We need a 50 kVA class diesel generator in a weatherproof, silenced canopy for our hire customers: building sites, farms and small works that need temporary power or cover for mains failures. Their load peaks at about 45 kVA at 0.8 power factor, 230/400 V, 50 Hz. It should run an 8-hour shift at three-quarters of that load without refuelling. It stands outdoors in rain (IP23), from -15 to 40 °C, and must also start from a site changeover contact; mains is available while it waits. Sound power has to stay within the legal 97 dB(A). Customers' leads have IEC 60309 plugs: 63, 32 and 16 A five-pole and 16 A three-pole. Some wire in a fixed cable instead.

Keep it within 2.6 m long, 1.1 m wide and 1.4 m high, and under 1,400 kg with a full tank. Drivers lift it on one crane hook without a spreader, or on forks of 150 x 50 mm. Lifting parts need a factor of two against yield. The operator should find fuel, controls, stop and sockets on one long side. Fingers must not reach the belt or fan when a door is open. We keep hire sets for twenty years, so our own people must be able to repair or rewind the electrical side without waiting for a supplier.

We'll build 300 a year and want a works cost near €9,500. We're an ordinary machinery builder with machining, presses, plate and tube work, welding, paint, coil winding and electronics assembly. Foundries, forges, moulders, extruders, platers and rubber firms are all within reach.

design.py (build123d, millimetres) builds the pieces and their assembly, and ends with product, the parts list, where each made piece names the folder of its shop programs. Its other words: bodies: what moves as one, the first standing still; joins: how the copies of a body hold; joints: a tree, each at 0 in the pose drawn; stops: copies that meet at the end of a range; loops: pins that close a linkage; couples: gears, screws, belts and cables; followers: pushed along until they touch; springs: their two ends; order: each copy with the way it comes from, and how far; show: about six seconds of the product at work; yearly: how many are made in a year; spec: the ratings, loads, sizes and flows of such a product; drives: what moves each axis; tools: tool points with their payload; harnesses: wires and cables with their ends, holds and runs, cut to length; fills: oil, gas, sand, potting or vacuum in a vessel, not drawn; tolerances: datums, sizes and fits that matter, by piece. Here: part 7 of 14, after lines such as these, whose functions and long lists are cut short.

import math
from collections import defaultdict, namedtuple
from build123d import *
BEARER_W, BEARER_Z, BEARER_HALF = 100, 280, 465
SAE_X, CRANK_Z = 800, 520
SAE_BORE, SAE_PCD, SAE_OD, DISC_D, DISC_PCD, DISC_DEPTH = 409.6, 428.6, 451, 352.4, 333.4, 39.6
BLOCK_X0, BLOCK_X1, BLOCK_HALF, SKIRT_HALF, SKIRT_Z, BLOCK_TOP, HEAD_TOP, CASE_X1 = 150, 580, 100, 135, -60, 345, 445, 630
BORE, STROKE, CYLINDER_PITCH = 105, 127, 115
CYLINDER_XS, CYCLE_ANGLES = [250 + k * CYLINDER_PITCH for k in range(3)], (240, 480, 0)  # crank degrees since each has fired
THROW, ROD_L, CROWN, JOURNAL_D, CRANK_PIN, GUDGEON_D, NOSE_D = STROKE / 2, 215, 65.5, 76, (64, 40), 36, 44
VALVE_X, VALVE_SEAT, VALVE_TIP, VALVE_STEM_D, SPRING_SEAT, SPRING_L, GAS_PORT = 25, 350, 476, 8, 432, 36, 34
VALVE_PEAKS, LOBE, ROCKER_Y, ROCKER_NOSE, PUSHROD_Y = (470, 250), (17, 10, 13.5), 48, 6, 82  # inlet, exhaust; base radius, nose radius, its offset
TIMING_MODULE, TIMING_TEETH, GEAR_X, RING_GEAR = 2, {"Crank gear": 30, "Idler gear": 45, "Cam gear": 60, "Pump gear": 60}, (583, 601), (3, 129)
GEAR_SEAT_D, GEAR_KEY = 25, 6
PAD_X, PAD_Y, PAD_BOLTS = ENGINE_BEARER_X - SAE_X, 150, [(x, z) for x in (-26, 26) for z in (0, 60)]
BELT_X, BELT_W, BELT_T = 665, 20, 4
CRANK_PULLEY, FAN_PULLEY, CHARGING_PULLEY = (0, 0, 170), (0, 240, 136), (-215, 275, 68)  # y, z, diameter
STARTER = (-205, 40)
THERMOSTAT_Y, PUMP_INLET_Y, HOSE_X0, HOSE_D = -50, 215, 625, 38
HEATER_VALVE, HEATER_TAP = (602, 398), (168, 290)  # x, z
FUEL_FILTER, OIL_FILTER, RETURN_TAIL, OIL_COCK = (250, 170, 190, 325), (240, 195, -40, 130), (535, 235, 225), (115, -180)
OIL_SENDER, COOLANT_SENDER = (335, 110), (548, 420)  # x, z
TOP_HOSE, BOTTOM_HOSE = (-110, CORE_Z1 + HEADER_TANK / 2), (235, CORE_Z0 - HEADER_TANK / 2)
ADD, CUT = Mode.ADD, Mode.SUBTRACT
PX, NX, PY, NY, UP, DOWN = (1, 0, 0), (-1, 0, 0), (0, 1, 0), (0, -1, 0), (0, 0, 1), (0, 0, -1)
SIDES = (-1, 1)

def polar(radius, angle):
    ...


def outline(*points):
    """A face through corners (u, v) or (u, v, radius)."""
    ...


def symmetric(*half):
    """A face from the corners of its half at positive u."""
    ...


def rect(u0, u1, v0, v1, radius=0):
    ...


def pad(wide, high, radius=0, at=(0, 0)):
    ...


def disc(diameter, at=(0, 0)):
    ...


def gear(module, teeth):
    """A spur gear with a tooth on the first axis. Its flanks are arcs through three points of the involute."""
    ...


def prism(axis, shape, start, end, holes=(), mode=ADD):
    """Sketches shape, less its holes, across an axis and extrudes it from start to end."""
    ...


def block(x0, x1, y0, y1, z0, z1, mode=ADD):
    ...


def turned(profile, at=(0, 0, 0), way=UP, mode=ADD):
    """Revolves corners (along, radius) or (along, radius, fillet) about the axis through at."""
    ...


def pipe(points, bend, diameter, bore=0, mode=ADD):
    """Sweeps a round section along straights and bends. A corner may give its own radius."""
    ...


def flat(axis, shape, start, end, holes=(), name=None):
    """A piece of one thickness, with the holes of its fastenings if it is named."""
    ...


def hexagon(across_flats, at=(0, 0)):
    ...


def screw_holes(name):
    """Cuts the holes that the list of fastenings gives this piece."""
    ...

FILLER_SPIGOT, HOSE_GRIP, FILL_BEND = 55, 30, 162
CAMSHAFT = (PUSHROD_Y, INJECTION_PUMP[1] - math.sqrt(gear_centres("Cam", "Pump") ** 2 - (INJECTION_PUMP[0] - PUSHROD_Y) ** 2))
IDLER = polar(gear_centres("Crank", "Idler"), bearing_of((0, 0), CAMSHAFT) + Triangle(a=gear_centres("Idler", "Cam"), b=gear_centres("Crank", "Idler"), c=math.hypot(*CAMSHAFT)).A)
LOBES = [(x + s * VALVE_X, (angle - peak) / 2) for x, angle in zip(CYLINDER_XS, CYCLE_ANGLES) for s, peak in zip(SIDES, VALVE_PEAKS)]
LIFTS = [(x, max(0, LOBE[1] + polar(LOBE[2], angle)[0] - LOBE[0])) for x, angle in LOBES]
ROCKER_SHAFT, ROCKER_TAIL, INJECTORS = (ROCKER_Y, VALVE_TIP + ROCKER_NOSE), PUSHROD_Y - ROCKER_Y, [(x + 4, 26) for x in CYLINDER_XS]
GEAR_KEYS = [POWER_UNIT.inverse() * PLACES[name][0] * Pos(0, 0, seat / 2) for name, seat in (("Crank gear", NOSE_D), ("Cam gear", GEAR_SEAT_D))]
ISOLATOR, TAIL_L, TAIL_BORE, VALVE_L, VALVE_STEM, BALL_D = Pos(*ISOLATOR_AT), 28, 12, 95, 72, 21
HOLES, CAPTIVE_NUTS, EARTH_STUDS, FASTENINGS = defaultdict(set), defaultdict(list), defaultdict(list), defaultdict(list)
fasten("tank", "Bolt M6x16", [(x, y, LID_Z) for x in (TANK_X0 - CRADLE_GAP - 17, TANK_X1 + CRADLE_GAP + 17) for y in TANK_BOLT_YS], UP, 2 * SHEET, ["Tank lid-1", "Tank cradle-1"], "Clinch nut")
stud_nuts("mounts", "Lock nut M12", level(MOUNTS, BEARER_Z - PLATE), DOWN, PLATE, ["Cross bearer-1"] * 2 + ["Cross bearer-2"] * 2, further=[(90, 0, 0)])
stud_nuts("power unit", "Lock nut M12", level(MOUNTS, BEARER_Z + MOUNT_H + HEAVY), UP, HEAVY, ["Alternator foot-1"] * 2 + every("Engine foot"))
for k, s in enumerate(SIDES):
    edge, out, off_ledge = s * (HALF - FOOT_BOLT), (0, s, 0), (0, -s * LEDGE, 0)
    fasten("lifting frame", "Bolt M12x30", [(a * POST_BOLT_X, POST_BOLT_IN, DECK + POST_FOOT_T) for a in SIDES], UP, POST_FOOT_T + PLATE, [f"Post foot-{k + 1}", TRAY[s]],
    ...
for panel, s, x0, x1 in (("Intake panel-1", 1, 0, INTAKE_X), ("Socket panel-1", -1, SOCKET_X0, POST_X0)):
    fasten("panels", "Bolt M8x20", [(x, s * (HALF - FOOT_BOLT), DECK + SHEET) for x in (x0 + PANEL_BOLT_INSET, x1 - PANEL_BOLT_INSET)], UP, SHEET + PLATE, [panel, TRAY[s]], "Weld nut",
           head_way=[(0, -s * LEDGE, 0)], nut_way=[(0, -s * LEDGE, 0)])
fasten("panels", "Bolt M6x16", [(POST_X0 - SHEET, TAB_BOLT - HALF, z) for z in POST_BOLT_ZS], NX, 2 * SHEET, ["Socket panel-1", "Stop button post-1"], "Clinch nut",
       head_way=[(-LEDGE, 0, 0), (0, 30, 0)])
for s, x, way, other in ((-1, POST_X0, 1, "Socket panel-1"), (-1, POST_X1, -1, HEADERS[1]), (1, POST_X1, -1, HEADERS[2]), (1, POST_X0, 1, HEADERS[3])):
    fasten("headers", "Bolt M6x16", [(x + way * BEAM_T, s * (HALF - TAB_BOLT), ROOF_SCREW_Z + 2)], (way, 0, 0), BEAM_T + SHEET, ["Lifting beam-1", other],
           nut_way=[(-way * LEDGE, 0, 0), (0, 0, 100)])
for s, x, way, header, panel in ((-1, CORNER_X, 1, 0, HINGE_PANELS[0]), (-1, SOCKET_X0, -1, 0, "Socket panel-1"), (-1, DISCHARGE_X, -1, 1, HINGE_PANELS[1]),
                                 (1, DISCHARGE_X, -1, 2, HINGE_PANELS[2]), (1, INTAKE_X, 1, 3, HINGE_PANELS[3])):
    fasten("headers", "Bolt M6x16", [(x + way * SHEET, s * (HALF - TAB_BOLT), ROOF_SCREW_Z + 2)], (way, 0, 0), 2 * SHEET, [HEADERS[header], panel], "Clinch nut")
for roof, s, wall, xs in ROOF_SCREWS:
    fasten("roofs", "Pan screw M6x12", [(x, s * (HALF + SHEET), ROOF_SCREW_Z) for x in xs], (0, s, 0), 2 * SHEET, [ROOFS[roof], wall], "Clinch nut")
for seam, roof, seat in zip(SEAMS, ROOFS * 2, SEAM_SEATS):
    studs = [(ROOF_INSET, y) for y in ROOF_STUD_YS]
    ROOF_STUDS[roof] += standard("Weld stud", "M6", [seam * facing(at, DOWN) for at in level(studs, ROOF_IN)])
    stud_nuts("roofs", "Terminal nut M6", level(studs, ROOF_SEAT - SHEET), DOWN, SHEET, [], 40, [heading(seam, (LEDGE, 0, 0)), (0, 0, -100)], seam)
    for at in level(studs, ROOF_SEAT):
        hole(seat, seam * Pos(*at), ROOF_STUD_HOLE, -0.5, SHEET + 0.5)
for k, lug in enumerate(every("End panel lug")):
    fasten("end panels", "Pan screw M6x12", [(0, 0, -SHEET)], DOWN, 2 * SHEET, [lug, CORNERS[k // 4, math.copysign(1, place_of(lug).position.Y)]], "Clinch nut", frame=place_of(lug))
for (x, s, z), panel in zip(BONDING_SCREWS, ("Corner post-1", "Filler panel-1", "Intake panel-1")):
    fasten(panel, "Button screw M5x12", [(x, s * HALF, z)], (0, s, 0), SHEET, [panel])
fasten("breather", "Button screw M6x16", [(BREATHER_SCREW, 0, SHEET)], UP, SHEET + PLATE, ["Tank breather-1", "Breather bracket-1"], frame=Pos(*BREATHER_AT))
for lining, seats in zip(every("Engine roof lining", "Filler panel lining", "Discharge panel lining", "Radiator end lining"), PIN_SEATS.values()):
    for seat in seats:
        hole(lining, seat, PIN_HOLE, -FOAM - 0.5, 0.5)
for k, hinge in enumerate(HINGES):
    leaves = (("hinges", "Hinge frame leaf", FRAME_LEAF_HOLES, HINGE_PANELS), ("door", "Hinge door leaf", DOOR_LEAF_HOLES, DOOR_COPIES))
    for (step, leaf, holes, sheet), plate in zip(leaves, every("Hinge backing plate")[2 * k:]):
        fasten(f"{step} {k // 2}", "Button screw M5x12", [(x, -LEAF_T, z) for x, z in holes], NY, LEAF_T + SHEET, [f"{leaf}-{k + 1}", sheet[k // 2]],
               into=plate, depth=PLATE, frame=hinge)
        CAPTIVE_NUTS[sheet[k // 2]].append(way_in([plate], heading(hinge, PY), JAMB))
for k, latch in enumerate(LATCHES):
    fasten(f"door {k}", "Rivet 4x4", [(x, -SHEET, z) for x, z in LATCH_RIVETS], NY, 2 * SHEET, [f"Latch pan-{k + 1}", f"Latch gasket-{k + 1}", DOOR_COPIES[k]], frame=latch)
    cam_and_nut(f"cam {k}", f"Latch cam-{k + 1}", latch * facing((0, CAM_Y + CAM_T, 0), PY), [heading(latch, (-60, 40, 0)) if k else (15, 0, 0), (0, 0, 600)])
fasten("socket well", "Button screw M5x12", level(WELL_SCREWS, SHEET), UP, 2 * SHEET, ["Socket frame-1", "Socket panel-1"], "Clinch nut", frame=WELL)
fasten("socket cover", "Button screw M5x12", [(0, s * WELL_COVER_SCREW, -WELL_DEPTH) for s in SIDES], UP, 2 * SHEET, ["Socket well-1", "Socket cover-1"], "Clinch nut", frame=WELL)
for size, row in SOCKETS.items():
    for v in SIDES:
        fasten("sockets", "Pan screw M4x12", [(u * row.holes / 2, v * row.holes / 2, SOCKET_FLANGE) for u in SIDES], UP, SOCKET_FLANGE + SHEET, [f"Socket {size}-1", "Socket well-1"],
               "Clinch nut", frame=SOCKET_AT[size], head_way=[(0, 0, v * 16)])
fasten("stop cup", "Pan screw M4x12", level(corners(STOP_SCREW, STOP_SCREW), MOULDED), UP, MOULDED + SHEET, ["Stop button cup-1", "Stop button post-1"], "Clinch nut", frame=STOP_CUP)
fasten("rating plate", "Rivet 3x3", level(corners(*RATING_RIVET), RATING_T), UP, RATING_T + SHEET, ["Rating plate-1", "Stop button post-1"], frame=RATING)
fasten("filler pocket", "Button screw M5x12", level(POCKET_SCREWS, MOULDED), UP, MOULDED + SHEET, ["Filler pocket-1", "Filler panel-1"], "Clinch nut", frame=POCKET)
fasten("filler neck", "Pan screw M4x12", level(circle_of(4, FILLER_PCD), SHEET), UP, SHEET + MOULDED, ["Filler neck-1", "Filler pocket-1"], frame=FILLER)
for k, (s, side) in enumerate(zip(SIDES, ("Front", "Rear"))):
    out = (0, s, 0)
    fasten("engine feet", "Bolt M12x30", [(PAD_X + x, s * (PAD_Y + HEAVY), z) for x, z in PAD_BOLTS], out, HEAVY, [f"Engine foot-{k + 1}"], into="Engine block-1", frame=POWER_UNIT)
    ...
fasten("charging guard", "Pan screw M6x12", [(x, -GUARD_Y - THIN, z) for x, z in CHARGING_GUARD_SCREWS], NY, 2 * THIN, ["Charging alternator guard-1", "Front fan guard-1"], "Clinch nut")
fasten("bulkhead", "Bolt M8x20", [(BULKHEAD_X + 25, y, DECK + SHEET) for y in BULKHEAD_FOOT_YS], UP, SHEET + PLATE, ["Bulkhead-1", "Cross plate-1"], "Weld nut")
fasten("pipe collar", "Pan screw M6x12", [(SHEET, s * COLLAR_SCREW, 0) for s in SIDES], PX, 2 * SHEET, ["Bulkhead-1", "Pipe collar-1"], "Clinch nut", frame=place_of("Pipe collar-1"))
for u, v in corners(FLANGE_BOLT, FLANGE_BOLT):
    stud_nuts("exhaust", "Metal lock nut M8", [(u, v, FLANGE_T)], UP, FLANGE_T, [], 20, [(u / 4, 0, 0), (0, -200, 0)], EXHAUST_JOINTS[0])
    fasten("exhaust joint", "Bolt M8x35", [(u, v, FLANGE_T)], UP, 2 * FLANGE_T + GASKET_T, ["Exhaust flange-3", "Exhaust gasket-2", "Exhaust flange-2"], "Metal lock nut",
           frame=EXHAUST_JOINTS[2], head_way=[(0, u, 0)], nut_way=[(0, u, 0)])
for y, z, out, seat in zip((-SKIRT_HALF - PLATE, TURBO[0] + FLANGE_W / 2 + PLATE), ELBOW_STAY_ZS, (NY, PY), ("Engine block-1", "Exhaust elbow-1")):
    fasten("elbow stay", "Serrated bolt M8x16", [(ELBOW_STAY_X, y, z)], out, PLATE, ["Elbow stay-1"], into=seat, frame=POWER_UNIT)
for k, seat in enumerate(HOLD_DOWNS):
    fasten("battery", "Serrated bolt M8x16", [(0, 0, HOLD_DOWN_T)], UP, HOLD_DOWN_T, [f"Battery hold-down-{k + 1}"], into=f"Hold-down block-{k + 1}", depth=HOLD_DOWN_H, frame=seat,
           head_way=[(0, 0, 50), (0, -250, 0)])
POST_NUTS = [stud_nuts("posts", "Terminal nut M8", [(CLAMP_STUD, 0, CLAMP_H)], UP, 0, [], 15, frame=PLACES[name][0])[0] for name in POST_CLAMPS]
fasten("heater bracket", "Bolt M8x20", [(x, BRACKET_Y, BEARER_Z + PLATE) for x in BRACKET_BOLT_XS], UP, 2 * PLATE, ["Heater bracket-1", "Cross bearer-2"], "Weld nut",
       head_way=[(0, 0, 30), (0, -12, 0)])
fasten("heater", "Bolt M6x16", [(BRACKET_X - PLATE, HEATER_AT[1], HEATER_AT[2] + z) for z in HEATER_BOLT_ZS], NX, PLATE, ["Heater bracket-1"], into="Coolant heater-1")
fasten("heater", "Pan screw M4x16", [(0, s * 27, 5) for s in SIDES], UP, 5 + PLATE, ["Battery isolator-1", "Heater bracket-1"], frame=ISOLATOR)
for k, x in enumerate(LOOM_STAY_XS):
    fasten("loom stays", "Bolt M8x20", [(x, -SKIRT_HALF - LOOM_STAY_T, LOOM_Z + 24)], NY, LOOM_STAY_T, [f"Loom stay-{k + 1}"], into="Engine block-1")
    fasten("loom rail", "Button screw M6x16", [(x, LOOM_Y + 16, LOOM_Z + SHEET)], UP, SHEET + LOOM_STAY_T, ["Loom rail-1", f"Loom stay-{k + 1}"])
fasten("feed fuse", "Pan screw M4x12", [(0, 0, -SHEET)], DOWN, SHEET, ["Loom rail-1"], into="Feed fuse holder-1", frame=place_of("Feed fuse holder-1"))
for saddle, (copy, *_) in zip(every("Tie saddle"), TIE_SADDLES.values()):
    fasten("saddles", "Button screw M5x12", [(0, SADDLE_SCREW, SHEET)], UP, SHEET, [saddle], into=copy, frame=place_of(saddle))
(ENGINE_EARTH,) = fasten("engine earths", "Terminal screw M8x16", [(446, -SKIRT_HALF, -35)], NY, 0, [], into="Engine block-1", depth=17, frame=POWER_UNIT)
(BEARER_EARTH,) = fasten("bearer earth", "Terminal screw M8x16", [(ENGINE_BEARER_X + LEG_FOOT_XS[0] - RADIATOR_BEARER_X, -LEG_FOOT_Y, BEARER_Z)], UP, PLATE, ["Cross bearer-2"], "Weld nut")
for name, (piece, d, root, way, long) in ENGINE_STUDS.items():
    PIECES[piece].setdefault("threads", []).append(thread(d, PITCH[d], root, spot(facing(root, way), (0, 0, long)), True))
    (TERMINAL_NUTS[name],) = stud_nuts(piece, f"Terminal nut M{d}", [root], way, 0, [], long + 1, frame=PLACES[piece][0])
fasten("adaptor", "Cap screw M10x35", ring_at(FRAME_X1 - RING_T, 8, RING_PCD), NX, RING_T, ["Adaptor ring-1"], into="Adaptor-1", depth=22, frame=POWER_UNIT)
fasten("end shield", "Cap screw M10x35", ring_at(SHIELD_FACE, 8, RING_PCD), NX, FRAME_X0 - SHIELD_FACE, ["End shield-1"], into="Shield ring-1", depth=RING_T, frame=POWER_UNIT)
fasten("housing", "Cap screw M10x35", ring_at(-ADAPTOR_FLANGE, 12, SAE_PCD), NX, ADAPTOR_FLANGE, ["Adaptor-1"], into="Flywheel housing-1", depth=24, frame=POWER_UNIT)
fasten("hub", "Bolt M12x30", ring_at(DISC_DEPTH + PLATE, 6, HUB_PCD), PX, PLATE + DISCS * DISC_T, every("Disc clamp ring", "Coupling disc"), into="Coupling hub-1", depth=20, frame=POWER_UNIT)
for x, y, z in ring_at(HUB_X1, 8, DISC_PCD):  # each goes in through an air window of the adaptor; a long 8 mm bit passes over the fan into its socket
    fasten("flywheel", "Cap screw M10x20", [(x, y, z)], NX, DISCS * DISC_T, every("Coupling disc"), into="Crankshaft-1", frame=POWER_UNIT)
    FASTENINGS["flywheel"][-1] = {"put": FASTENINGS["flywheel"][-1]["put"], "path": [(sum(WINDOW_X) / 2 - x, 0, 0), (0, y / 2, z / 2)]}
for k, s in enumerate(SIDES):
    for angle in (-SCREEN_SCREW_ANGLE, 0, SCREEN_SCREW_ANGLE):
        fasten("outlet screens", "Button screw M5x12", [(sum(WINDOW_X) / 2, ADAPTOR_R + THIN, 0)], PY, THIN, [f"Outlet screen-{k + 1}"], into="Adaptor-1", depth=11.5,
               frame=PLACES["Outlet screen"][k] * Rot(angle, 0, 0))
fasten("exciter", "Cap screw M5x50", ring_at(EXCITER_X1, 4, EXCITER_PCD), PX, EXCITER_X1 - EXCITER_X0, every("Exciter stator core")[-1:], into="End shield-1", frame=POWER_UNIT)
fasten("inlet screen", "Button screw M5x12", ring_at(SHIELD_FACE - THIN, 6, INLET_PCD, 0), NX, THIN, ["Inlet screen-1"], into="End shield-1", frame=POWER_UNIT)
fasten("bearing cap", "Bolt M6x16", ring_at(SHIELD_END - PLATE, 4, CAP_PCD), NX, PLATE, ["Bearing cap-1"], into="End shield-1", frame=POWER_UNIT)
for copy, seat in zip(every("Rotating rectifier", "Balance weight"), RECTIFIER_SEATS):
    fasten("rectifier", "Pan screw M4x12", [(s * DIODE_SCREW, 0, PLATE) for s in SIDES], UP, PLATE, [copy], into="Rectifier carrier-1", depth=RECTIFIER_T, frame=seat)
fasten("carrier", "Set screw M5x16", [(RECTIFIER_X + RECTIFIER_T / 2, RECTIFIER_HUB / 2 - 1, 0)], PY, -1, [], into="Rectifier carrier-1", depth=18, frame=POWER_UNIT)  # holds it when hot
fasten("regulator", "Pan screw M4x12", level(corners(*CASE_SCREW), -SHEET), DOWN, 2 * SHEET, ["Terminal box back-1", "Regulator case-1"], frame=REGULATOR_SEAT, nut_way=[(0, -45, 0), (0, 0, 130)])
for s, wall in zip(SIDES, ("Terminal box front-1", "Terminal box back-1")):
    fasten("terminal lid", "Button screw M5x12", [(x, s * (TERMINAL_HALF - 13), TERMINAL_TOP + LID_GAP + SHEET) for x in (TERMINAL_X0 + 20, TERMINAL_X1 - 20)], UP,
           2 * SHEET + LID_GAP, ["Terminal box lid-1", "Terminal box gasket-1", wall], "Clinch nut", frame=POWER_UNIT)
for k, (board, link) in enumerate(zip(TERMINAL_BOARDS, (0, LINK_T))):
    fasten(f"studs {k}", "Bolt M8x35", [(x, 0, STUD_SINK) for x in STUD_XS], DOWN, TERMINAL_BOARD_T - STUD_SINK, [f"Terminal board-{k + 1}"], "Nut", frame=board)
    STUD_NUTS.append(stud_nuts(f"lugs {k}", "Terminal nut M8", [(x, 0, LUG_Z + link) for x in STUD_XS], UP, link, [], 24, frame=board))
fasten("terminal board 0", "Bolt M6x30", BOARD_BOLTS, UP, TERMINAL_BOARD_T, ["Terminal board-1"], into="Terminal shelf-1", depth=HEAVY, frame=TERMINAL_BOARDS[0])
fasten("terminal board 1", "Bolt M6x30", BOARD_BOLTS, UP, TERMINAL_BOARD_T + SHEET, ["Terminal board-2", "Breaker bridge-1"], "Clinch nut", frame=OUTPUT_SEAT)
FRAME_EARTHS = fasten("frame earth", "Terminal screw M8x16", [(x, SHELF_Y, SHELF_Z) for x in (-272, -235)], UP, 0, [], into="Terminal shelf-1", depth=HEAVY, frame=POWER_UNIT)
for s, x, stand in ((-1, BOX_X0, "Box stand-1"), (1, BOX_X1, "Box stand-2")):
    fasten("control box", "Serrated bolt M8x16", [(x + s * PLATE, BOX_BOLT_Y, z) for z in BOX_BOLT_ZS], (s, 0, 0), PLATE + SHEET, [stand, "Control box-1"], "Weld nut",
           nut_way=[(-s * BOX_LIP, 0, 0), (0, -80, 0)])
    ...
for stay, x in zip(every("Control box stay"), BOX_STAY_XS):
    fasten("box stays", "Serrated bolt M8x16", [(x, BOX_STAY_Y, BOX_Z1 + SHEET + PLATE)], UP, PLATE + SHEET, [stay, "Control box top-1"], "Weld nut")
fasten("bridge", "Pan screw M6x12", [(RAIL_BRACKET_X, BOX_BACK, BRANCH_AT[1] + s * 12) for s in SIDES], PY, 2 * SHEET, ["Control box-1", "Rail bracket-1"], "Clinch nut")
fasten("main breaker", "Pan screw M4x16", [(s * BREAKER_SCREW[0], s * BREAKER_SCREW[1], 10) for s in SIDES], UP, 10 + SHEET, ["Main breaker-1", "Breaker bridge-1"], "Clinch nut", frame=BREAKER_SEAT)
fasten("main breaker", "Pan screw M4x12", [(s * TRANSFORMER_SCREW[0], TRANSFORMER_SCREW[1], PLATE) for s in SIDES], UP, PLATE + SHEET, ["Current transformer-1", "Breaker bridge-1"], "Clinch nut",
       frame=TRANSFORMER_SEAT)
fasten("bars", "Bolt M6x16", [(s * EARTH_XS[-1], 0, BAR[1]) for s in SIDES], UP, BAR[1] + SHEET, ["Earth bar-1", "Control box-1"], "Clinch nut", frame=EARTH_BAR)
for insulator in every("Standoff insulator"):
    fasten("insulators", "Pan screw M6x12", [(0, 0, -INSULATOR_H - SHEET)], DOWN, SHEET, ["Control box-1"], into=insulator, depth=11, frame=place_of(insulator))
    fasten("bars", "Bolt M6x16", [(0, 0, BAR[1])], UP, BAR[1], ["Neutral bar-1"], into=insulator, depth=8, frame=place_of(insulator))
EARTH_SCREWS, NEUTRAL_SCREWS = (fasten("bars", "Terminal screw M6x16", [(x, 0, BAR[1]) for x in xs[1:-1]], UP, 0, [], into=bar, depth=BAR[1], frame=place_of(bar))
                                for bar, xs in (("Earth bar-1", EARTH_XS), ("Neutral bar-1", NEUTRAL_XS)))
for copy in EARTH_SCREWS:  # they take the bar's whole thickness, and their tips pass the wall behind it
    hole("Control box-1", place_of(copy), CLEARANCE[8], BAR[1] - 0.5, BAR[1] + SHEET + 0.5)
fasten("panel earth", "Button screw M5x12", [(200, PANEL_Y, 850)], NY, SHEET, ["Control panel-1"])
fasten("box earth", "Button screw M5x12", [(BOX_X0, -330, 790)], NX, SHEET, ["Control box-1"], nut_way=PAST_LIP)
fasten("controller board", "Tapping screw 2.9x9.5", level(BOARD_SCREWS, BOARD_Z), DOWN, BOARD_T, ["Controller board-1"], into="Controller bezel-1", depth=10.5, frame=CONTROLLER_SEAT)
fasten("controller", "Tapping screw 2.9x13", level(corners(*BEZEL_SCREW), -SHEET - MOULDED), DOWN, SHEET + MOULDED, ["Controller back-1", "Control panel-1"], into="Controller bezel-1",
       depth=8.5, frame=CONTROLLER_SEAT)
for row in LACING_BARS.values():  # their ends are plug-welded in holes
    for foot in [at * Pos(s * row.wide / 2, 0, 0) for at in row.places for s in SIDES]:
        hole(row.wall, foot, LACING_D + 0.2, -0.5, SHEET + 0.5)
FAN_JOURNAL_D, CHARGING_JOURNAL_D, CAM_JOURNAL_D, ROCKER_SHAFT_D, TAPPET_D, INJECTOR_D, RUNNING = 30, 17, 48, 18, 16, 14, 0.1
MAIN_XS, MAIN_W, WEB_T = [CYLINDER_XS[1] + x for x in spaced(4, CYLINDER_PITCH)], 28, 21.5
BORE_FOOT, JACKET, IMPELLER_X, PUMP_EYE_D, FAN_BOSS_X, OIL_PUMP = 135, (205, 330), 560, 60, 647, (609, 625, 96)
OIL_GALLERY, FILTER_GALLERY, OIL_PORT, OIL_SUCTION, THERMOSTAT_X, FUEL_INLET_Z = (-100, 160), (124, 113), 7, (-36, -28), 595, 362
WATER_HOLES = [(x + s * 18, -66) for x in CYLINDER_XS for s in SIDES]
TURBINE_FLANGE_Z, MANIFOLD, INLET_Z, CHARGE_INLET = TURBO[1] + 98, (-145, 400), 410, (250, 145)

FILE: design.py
def make_engine_block():
    """With its main bearing caps."""
    crankcase = symmetric((SKIRT_HALF - 8, SKIRT_Z), (SKIRT_HALF - 8, BORE_FOOT, 50))
    with BuildPart() as piece:
        prism("X", symmetric((SKIRT_HALF, SKIRT_Z), (SKIRT_HALF, 150, 30), (BLOCK_HALF, 200, 40), (BLOCK_HALF, BLOCK_TOP)), BLOCK_X0, BLOCK_X1)
        prism("Z", [pad(100, 2 * BLOCK_HALF + 16, 30, (x, 0)) for x in CYLINDER_XS], 180, BLOCK_TOP - 15)
        prism("Y", pad(BEARER_W, 110, 10, (PAD_X, 30)), -PAD_Y, PAD_Y)
        prism("Z", [pad(10, 2 * SKIRT_HALF + 16, 4, (x, 0)) for x in (305, 425)], SKIRT_Z, 80)
        for s in SIDES:  # core plugs
            prism("Y", [disc(32, (x, 285)) for x in CYLINDER_XS], s * (BLOCK_HALF + 3), s * (BLOCK_HALF + 8), mode=CUT)
        pipe([(400, SKIRT_HALF - 10, -20), (400, SKIRT_HALF + 25, 10), (400, SKIRT_HALF + 25, 270)], 30, 10)  # dipstick
        prism("Y", disc(32, (400, 283)), SKIRT_HALF + 22, SKIRT_HALF + 28, [disc(20, (400, 283))])
        for x0, x1 in zip(MAIN_XS, MAIN_XS[1:]):  # a bay for each throw and its two cams
            prism("X", [crankcase, disc(54, CAMSHAFT), rect(PUSHROD_Y - 18, PUSHROD_Y + 18, CAMSHAFT[1], CAMSHAFT[1] + 31)], x0 + MAIN_W / 2, x1 - MAIN_W / 2, mode=CUT)
        add([Solid.make_cylinder(d / 2 + 5, depth + 2, Plane(at, z_dir=way)) for at, way, d, depth in sorted(HOLES["Engine block"])])  # a boss behind each tapped hole
        prism("Z", [disc(BORE, (x, 0)) for x in CYLINDER_XS], BORE_FOOT - 30, BLOCK_TOP, mode=CUT)
        prism("Z", rect(BLOCK_X0 + 12, IMPELLER_X, -76, 76, 20), *JACKET,
              [disc(BORE + 14, (x, 0)) for x in CYLINDER_XS] + [disc(TAPPET_D + 10, (x, PUSHROD_Y)) for x, _ in LOBES], CUT)  # water jacket
        prism("Z", [disc(14, at) for at in WATER_HOLES], JACKET[1], BLOCK_TOP, mode=CUT)
        prism("X", disc(84, FAN_PULLEY[:2]), IMPELLER_X - 6, BLOCK_X1, mode=CUT)
        prism("Y", disc(16, HEATER_TAP), -BLOCK_HALF, 14 - BLOCK_HALF, mode=CUT)
        prism("Y", disc(TAIL_BORE, HEATER_TAP), -BLOCK_HALF, -60, mode=CUT)
        prism("Z", [disc(TAPPET_D + RUNNING, (x, PUSHROD_Y)) for x, _ in LOBES], CAMSHAFT[1], BLOCK_TOP, mode=CUT)
        prism("X", disc(JOURNAL_D + RUNNING), BLOCK_X0, BLOCK_X1, mode=CUT)
        prism("X", [disc(CAM_JOURNAL_D + RUNNING, CAMSHAFT), disc(12, OIL_GALLERY)], BLOCK_X0 + 20, BLOCK_X1, mode=CUT)
        prism("X", disc(20, FILTER_GALLERY), MAIN_XS[0], MAIN_XS[-1])
        for x in MAIN_XS:  # oil to the main bearings
            pipe([(x, *OIL_GALLERY), (x, 0, 0)], 0, 6, mode=CUT)
        prism("X", disc(12, OIL_SUCTION), MAIN_XS[-1] - 8, BLOCK_X1, mode=CUT)
        prism("Z", disc(11, (MAIN_XS[-1], OIL_SUCTION[0])), SKIRT_Z, OIL_SUCTION[1], mode=CUT)
        prism("X", disc(GEAR_SEAT_D - RUNNING, IDLER), BLOCK_X1, GEAR_X[1] + 2)
        prism("Y", disc(22, OIL_SENDER), SKIRT_HALF - 20, SKIRT_HALF)
        prism("Y", disc(12, OIL_SENDER), SKIRT_HALF - 14, SKIRT_HALF, mode=CUT)
        for s, end in zip(SIDES, (MAIN_XS[0] - 6, BLOCK_X1)):  # oil from the filter, and to it
            pipe([(OIL_FILTER[0] + s * OIL_PORT, SKIRT_HALF, FILTER_GALLERY[1]), (OIL_FILTER[0] + s * OIL_PORT, *FILTER_GALLERY), (end, *FILTER_GALLERY)], 6, 9, mode=CUT)
        pipe([(MAIN_XS[0], *FILTER_GALLERY), (MAIN_XS[0], PUSHROD_Y, 80), (MAIN_XS[0], *OIL_GALLERY)], 10, 8, mode=CUT)  # under the camshaft to the main gallery
        screw_holes("Engine block")
    return piece.part


def make_flywheel_housing():
    """SAE 3 housing."""
    rim, bore = SAE_OD / 2, SAE_BORE / 2
    with BuildPart() as piece:
        turned([(0, 0), (0, rim), (26, rim), (32, rim - 8), (105, rim - 8, 20), (BLOCK_X0, 170, 10), (BLOCK_X0, 0)], way=PX)
        turned([(58, 0), (58, 34, 12), (85, 40), (85, 60, 6), (BLOCK_X0, 60), (BLOCK_X0, 0)], (0, *STARTER), PX)
        block(40, 110, -40, 120, 150, rim + 5)
        turned([(0, 0), (0, bore), (98, bore), (135, 160), (135, 45), (BLOCK_X0, 45), (BLOCK_X0, 0)], way=PX, mode=CUT)
        prism("X", disc(44, STARTER), 68, BLOCK_X0, mode=CUT)
        screw_holes("Flywheel housing")
    return piece.part


def pulley_rim(diameter):
    """Corners of a pulley's rim, from its rear face to its front face."""
    r, x0, x1 = diameter / 2, BELT_X - BELT_W / 2 - 0.5, BELT_X + BELT_W / 2 + 0.5
    return [(x0 - 4, r + 4), (x0, r + 4), (x0, r), (x1, r), (x1, r + 4), (x1 + 4, r + 4)]


def make_crankshaft():
    """Three throws with their counterweights, the SAE 11.5 flywheel with its ring gear, and the pulley."""
    r, nose, rim, (pin_d, pin_l) = JOURNAL_D / 2, NOSE_D / 2, pulley_rim(CRANK_PULLEY[2]), CRANK_PIN
    with BuildPart() as throw:
        for s in SIDES:
            prism("X", symmetric((85, -100), (85, -35, 10), (46, 5, 30), (42, THROW + 40, 40)), s * pin_l / 2, s * (pin_l / 2 + WEB_T))
        prism("X", disc(204, (0, 6)), -CYLINDER_PITCH, CYLINDER_PITCH, mode=Mode.INTERSECT)
        prism("X", disc(pin_d, (0, THROW)), -pin_l / 2, pin_l / 2)
    with BuildPart() as piece:
        turned([(62, 0), (62, 90), (DISC_DEPTH, 90), (DISC_DEPTH, DISC_D / 2), (30, DISC_D / 2), (30, 188), (92, 188), (92, r),
                (GEAR_X[0], r), (GEAR_X[0], nose), (rim[0][0], nose), *rim, (rim[-1][0], 0)], way=PX)
        prism("X", gear(*RING_GEAR), 75, 92)
        for x in CYLINDER_XS:
            prism("X", disc(JOURNAL_D + 2), x - pin_l / 2, x + pin_l / 2, mode=CUT)
        add([Pos(x, 0, 0) * Rot(-angle, 0, 0) * throw.part for x, angle in zip(CYLINDER_XS, CYCLE_ANGLES)])
        add(GEAR_KEYS[0] * make_gear_key(), mode=CUT)
        screw_holes("Crankshaft")
    return piece.part


def make_connecting_rod():
    """An I-section forging with its bolted cap."""
    pin_d, half = CRANK_PIN[0], CRANK_PIN[1] / 2 - 0.2
    with BuildPart() as piece:
        prism("X", [disc(pin_d + 20), pad(pin_d + 32, 44, 4)], -half, half)
        prism("X", symmetric((36, 20), (17, 62, 50), (13, ROD_L)), -11, 11)
        prism("X", disc(GUDGEON_D + 16, (0, ROD_L)), -17, 17)
        for s in SIDES:
            prism("X", rect(-8, 8, 60, ROD_L - 36, 7), s * 3, s * 11, mode=CUT)
        prism("Z", [hexagon(13, (0, s * (pin_d / 2 + 8))) for s in SIDES], -30, -20)
        prism("X", [disc(pin_d + RUNNING), disc(GUDGEON_D + RUNNING, (0, ROD_L))], -half, half, mode=CUT)
    return piece.part


def make_piston():
    """With its combustion bowl and three rings."""
    r, skirt = BORE / 2 - RUNNING, -38
    rings = [corner for z in (CROWN - 32, CROWN - 23, CROWN - 14) for corner in ((z, r - 1), (z, r), (z + 3, r), (z + 3, r - 1))]
    with BuildPart() as piece:
        turned([(skirt, 0), (skirt, r), (CROWN - 38, r), (CROWN - 38, r - 1), *rings, (CROWN, r - 1), (CROWN, 28), (CROWN - 21, 30, 7), (CROWN - 12, 0)])
        prism("X", rect(-43, 43, skirt - 20, 33, 18), -18, 18, mode=CUT)
        prism("Z", disc(2 * r - 10), skirt, -24, mode=CUT)
        prism("X", disc(GUDGEON_D), -BORE, BORE, mode=CUT)
    return piece.part


def make_gudgeon_pin():
    return flat("X", disc(GUDGEON_D), -43, 43, [disc(20)])


def timing_gear(name, bore, keyed=True):
    return flat("X", gear(TIMING_MODULE, TIMING_TEETH[name]), *GEAR_X, [disc(bore)] + [pad(GEAR_KEY, 5.6, 0, (0, bore / 2))] * keyed)


def make_gear_key():
    """DIN 6885 A 6 x 6 x 16"""
    with BuildPart() as piece:
        with BuildSketch(Plane((sum(GEAR_X) / 2, 0, -3.5))):
            SlotOverall(16, GEAR_KEY)
        extrude(amount=GEAR_KEY)
    return piece.part


def make_crank_gear():
    return timing_gear("Crank gear", NOSE_D)


def make_idler_gear():
    return timing_gear("Idler gear", GEAR_SEAT_D, keyed=False)


def make_cam_gear():
    return timing_gear("Cam gear", GEAR_SEAT_D)


def make_pump_gear():
    """On the injection pump's shaft."""
    with BuildPart() as piece:
        prism("X", gear(TIMING_MODULE, TIMING_TEETH["Pump gear"]), *GEAR_X)
        prism("X", disc(GEAR_SEAT_D - RUNNING), BLOCK_X1 - 48, GEAR_X[0])
    return piece.part


def make_camshaft():
    base, nose, offset = LOBE
    slope = math.degrees(math.asin((base - nose) / offset))
    (u0, v0), (u1, v1) = polar(base, slope), polar(nose, slope)
    lobe = Face(Wire([Edge.make_three_point_arc((-u0, v0), (0, -base), (u0, v0)), Edge.make_line((u0, v0), (u1, v1 + offset)),
                      Edge.make_three_point_arc((u1, v1 + offset), (0, offset + nose), (-u1, v1 + offset)), Edge.make_line((-u1, v1 + offset), (-u0, v0))]))
    with BuildPart() as piece:
        prism("X", disc(GEAR_SEAT_D, CAMSHAFT), MAIN_XS[0], GEAR_X[1])
        for x in MAIN_XS:
            prism("X", disc(CAM_JOURNAL_D, CAMSHAFT), x - MAIN_W / 2, GEAR_X[0] if x == MAIN_XS[-1] else x + MAIN_W / 2)
        for x, angle in LOBES:
            prism("X", Pos(*CAMSHAFT) * lobe.rotate(Axis.Z, -angle), x - 8, x + 8)
        add(GEAR_KEYS[1] * make_gear_key(), mode=CUT)
    return piece.part


def make_pushrod():
    """On its mushroom tappet."""
    top, r = VALVE_TIP - CAMSHAFT[1] - LOBE[0], TAPPET_D / 2
    with BuildPart() as piece:
        turned([(0, 0), (0, 15), (4, 15), (4, r), (65, r), (65, 4), (top - 10, 4), (top - 6, 6), (top, 6), (top, 0)])
    return piece.part


def make_rocker():
    arms = outline((-ROCKER_Y, -3), (0, -9), (ROCKER_TAIL, -3), (ROCKER_TAIL, 5), (0, 12), (-ROCKER_Y, 5))
    return flat("X", [arms, disc(ROCKER_SHAFT_D + 8), *[disc(2 * ROCKER_NOSE, (y, 0)) for y in (-ROCKER_Y, ROCKER_TAIL)]], -7, 7, [disc(ROCKER_SHAFT_D + RUNNING)])


def make_rocker_shaft():
    """On four pedestals, with a collar at each side of each rocker."""
    y, z = ROCKER_SHAFT
    with BuildPart() as piece:
        prism("X", disc(ROCKER_SHAFT_D, ROCKER_SHAFT), MAIN_XS[0], MAIN_XS[-1])
        for x in MAIN_XS:
            prism("X", outline((y - 18, HEAD_TOP), (y + 18, HEAD_TOP), (y + 14, z + 14, 10), (y - 14, z + 14, 10)), x - 10, x + 10)
        for x in [x + s * 9.2 for x, _ in LOBES for s in SIDES]:
            prism("X", disc(ROCKER_SHAFT_D + 6, ROCKER_SHAFT), x - 2, x + 2)
    return piece.part


def make_engine_valve():
    """With its spring's retainer."""
    stem, port, retainer = VALVE_STEM_D / 2, GAS_PORT / 2, SPRING_SEAT + SPRING_L
    with BuildPart() as piece:
        turned([(VALVE_SEAT - 3, 0), (VALVE_SEAT - 3, port + 3), (VALVE_SEAT, port), (VALVE_SEAT + 4, stem, 8), (retainer, stem), (retainer, 15), (retainer + 3, 15),
                (retainer + 3, stem), (VALVE_TIP, stem), (VALVE_TIP, 0)])
    return piece.part


def make_valve_spring(lift=0):
    return flat("Z", disc(29), 0, SPRING_L - lift, [disc(22)])


def make_open_valve_spring():
    return make_valve_spring(max(lift for _, lift in LIFTS) * ROCKER_Y / ROCKER_TAIL)


def make_injector():
    top, feed, r = HEAD_TOP - BLOCK_TOP, FUEL_INLET_Z - BLOCK_TOP, INJECTOR_D / 2
    with BuildPart() as piece:
        turned([(0, 0), (2, 3.5), (2, r), (top, r), (top, 0)])
        prism("Z", hexagon(17), top, top + 12)
        prism("Z", disc(INJECTOR_D), feed - 2, feed + 2, [disc(INJECTOR_D - 3)], CUT)
        prism("X", disc(2, (0, feed)), -r, r, mode=CUT)
        prism("Z", disc(1.5), 0, feed + 2, mode=CUT)
    return piece.part


def make_thermostat():
    """Wax capsule in its bridge, open as at 82 C."""
    at, seat = (THERMOSTAT_X, THERMOSTAT_Y), HEAD_TOP + 2
    with BuildPart() as piece:
        prism("Z", disc(44, at), seat - 2, seat, [disc(28, at)])
        prism("Z", pad(34, 4, 0, at), seat - 14, seat - 2)
        turned([(-36, 0), (-36, 6, 2), (-14, 6), (-14, 15), (-12, 15), (-12, 0)], (*at, seat))
    return piece.part


def make_oil_pump():
    """Rotor pump on the crankshaft's nose."""
    x0, x1, diameter = OIL_PUMP
    return flat("X", disc(diameter), x0, x1, [disc(NOSE_D + RUNNING)])


def make_oil_strainer():
    x, y, mouth = MAIN_XS[-1], OIL_SUCTION[0], -200
    way = [(x, y, SKIRT_Z), (x, y, -140), (CYLINDER_XS[0] + 50, y, -140), (CYLINDER_XS[0] + 50, y, mouth)]
    with BuildPart() as piece:
        pipe(way, 25, 16)
        turned([(0, 0), (0, 40), (8, 40), (20, 0)], way[-1])
        pipe(way, 25, 12, mode=CUT)
    return piece.part

def make_cylinder_head():
    """Cross-flow, with the inlet manifold and the thermostat's housing."""
    outlet, port = TOP_HOSE[1] - CRANK_Z, GAS_PORT / 2
    water_way = [(THERMOSTAT_X, THERMOSTAT_Y, HEAD_TOP), (THERMOSTAT_X, THERMOSTAT_Y, outlet), (HOSE_X0 + HOSE_GRIP, THERMOSTAT_Y, outlet)]
    with BuildPart() as piece:
        prism("Z", rect(BLOCK_X0, BLOCK_X1, -BLOCK_HALF, BLOCK_HALF, 12), BLOCK_TOP, HEAD_TOP)
        prism("X", rect(BLOCK_HALF - 20, 185, 382, HEAD_TOP - 5, 18), 198, 525)
        prism("Z", rect(BLOCK_X1 - 15, CASE_X1, -BLOCK_HALF, 85, 8), BLOCK_TOP + 15, HEAD_TOP + 10)
        pipe(water_way, 28, HOSE_D)
        prism("X", rect(-25, 25, HEAD_TOP - 20, HEAD_TOP + 70, 20), BLOCK_X0, BLOCK_X0 + 8, [disc(26, (0, HEAD_TOP + 45))])  # lifting eye
        prism("Z", [hexagon(17, (x, y)) for x in MAIN_XS + CYLINDER_XS for y in (-87, PUSHROD_Y)], HEAD_TOP, HEAD_TOP + 9)
        bosses = [(x + CYLINDER_PITCH / 2, HEAD_TOP - 11) for x in CYLINDER_XS[:2]]
        prism("Y", [disc(20, at) for at in bosses], -BLOCK_HALF - 6, -BLOCK_HALF, [disc(9, at) for at in bosses])
        prism("X", rect(BLOCK_HALF + 6, 179, 388, HEAD_TOP - 11, 12), 204, 519, mode=CUT)
        for x, injector in zip(CYLINDER_XS, INJECTORS):  # inlet port, exhaust port and fuel drilling
            pipe([(x - VALVE_X, 0, BLOCK_TOP), (x - VALVE_X, 0, INLET_Z), (x - VALVE_X, BLOCK_HALF + 20, INLET_Z)], 30, GAS_PORT, mode=CUT)
            pipe([(x + VALVE_X, 0, BLOCK_TOP), (x + VALVE_X, 0, MANIFOLD[1]), (x, -70, MANIFOLD[1]), (x, -BLOCK_HALF, MANIFOLD[1])], 30, GAS_PORT, mode=CUT)
            pipe([(*injector, FUEL_INLET_Z), (x + VALVE_X, 50, FUEL_INLET_Z), (x + 42, PUSHROD_Y, FUEL_INLET_Z), (x + VALVE_X, BLOCK_HALF + 2, FUEL_INLET_Z)], 8, 3, mode=CUT)
        for x, _ in LOBES:  # seat, guide and spring pocket
            turned([(BLOCK_TOP, 0), (BLOCK_TOP, port + VALVE_SEAT - BLOCK_TOP), (VALVE_SEAT + 1, port - 1), (VALVE_SEAT + 1, (VALVE_STEM_D + RUNNING) / 2),
                    (SPRING_SEAT, (VALVE_STEM_D + RUNNING) / 2), (SPRING_SEAT, 16), (HEAD_TOP, 16), (HEAD_TOP, 0)], (x, 0, 0), mode=CUT)
        prism("Z", [disc(TAPPET_D, (x, PUSHROD_Y)) for x, _ in LOBES] + [disc(INJECTOR_D, at) for at in INJECTORS], BLOCK_TOP, HEAD_TOP, mode=CUT)
        prism("Y", outline((BLOCK_X0 + 20, 353), (BLOCK_X1 - 8, 353), (BLOCK_X1 - 8, 366), (CASE_X1 - 8, 366), (CASE_X1 - 8, HEAD_TOP + 2), (BLOCK_X1 - 9, HEAD_TOP + 2),
                           (BLOCK_X1 - 9, 435), (530, 435), (530, 373), (BLOCK_X0 + 20, 373)), 12 - BLOCK_HALF, -26, mode=CUT)  # water gallery
        prism("Z", [disc(14, at) for at in WATER_HOLES], BLOCK_TOP, BLOCK_TOP + 10, mode=CUT)
        pipe(water_way, 28, HOSE_D - 6, mode=CUT)
        prism("Z", disc(36, CHARGE_INLET), INLET_Z, HEAD_TOP, mode=CUT)
        prism("Y", [disc(16, HEATER_VALVE), disc(12, COOLANT_SENDER)], -BLOCK_HALF, 14 - BLOCK_HALF, mode=CUT)
    return piece.part


def make_rocker_cover():
    x0, x1, y0, y1, top, wall = BLOCK_X0 + 15, BLOCK_X1 - 20, -72, BLOCK_HALF, HEAD_TOP + 58, 3
    with BuildPart() as room:
        prism("Z", rect(x0 + wall, x1 - wall, y0 + wall, y1 - wall, 18 - wall), HEAD_TOP, top - wall)
        fillet(room.edges().group_by(Axis.Z)[-1], 14 - wall)
    with BuildPart() as piece:
        prism("Z", rect(x0, x1, y0, y1, 18), HEAD_TOP, top)
        fillet(piece.edges().group_by(Axis.Z)[-1], 14)
        turned([(0, 0), (0, 22), (8, 22), (8, 30), (22, 30, 4), (22, 0)], (490, 0, top))  # oil filler
        prism("Z", [hexagon(13, (x - 45, 0)) for x in CYLINDER_XS], top, top + 8)
        add(room.part, mode=CUT)
    return piece.part
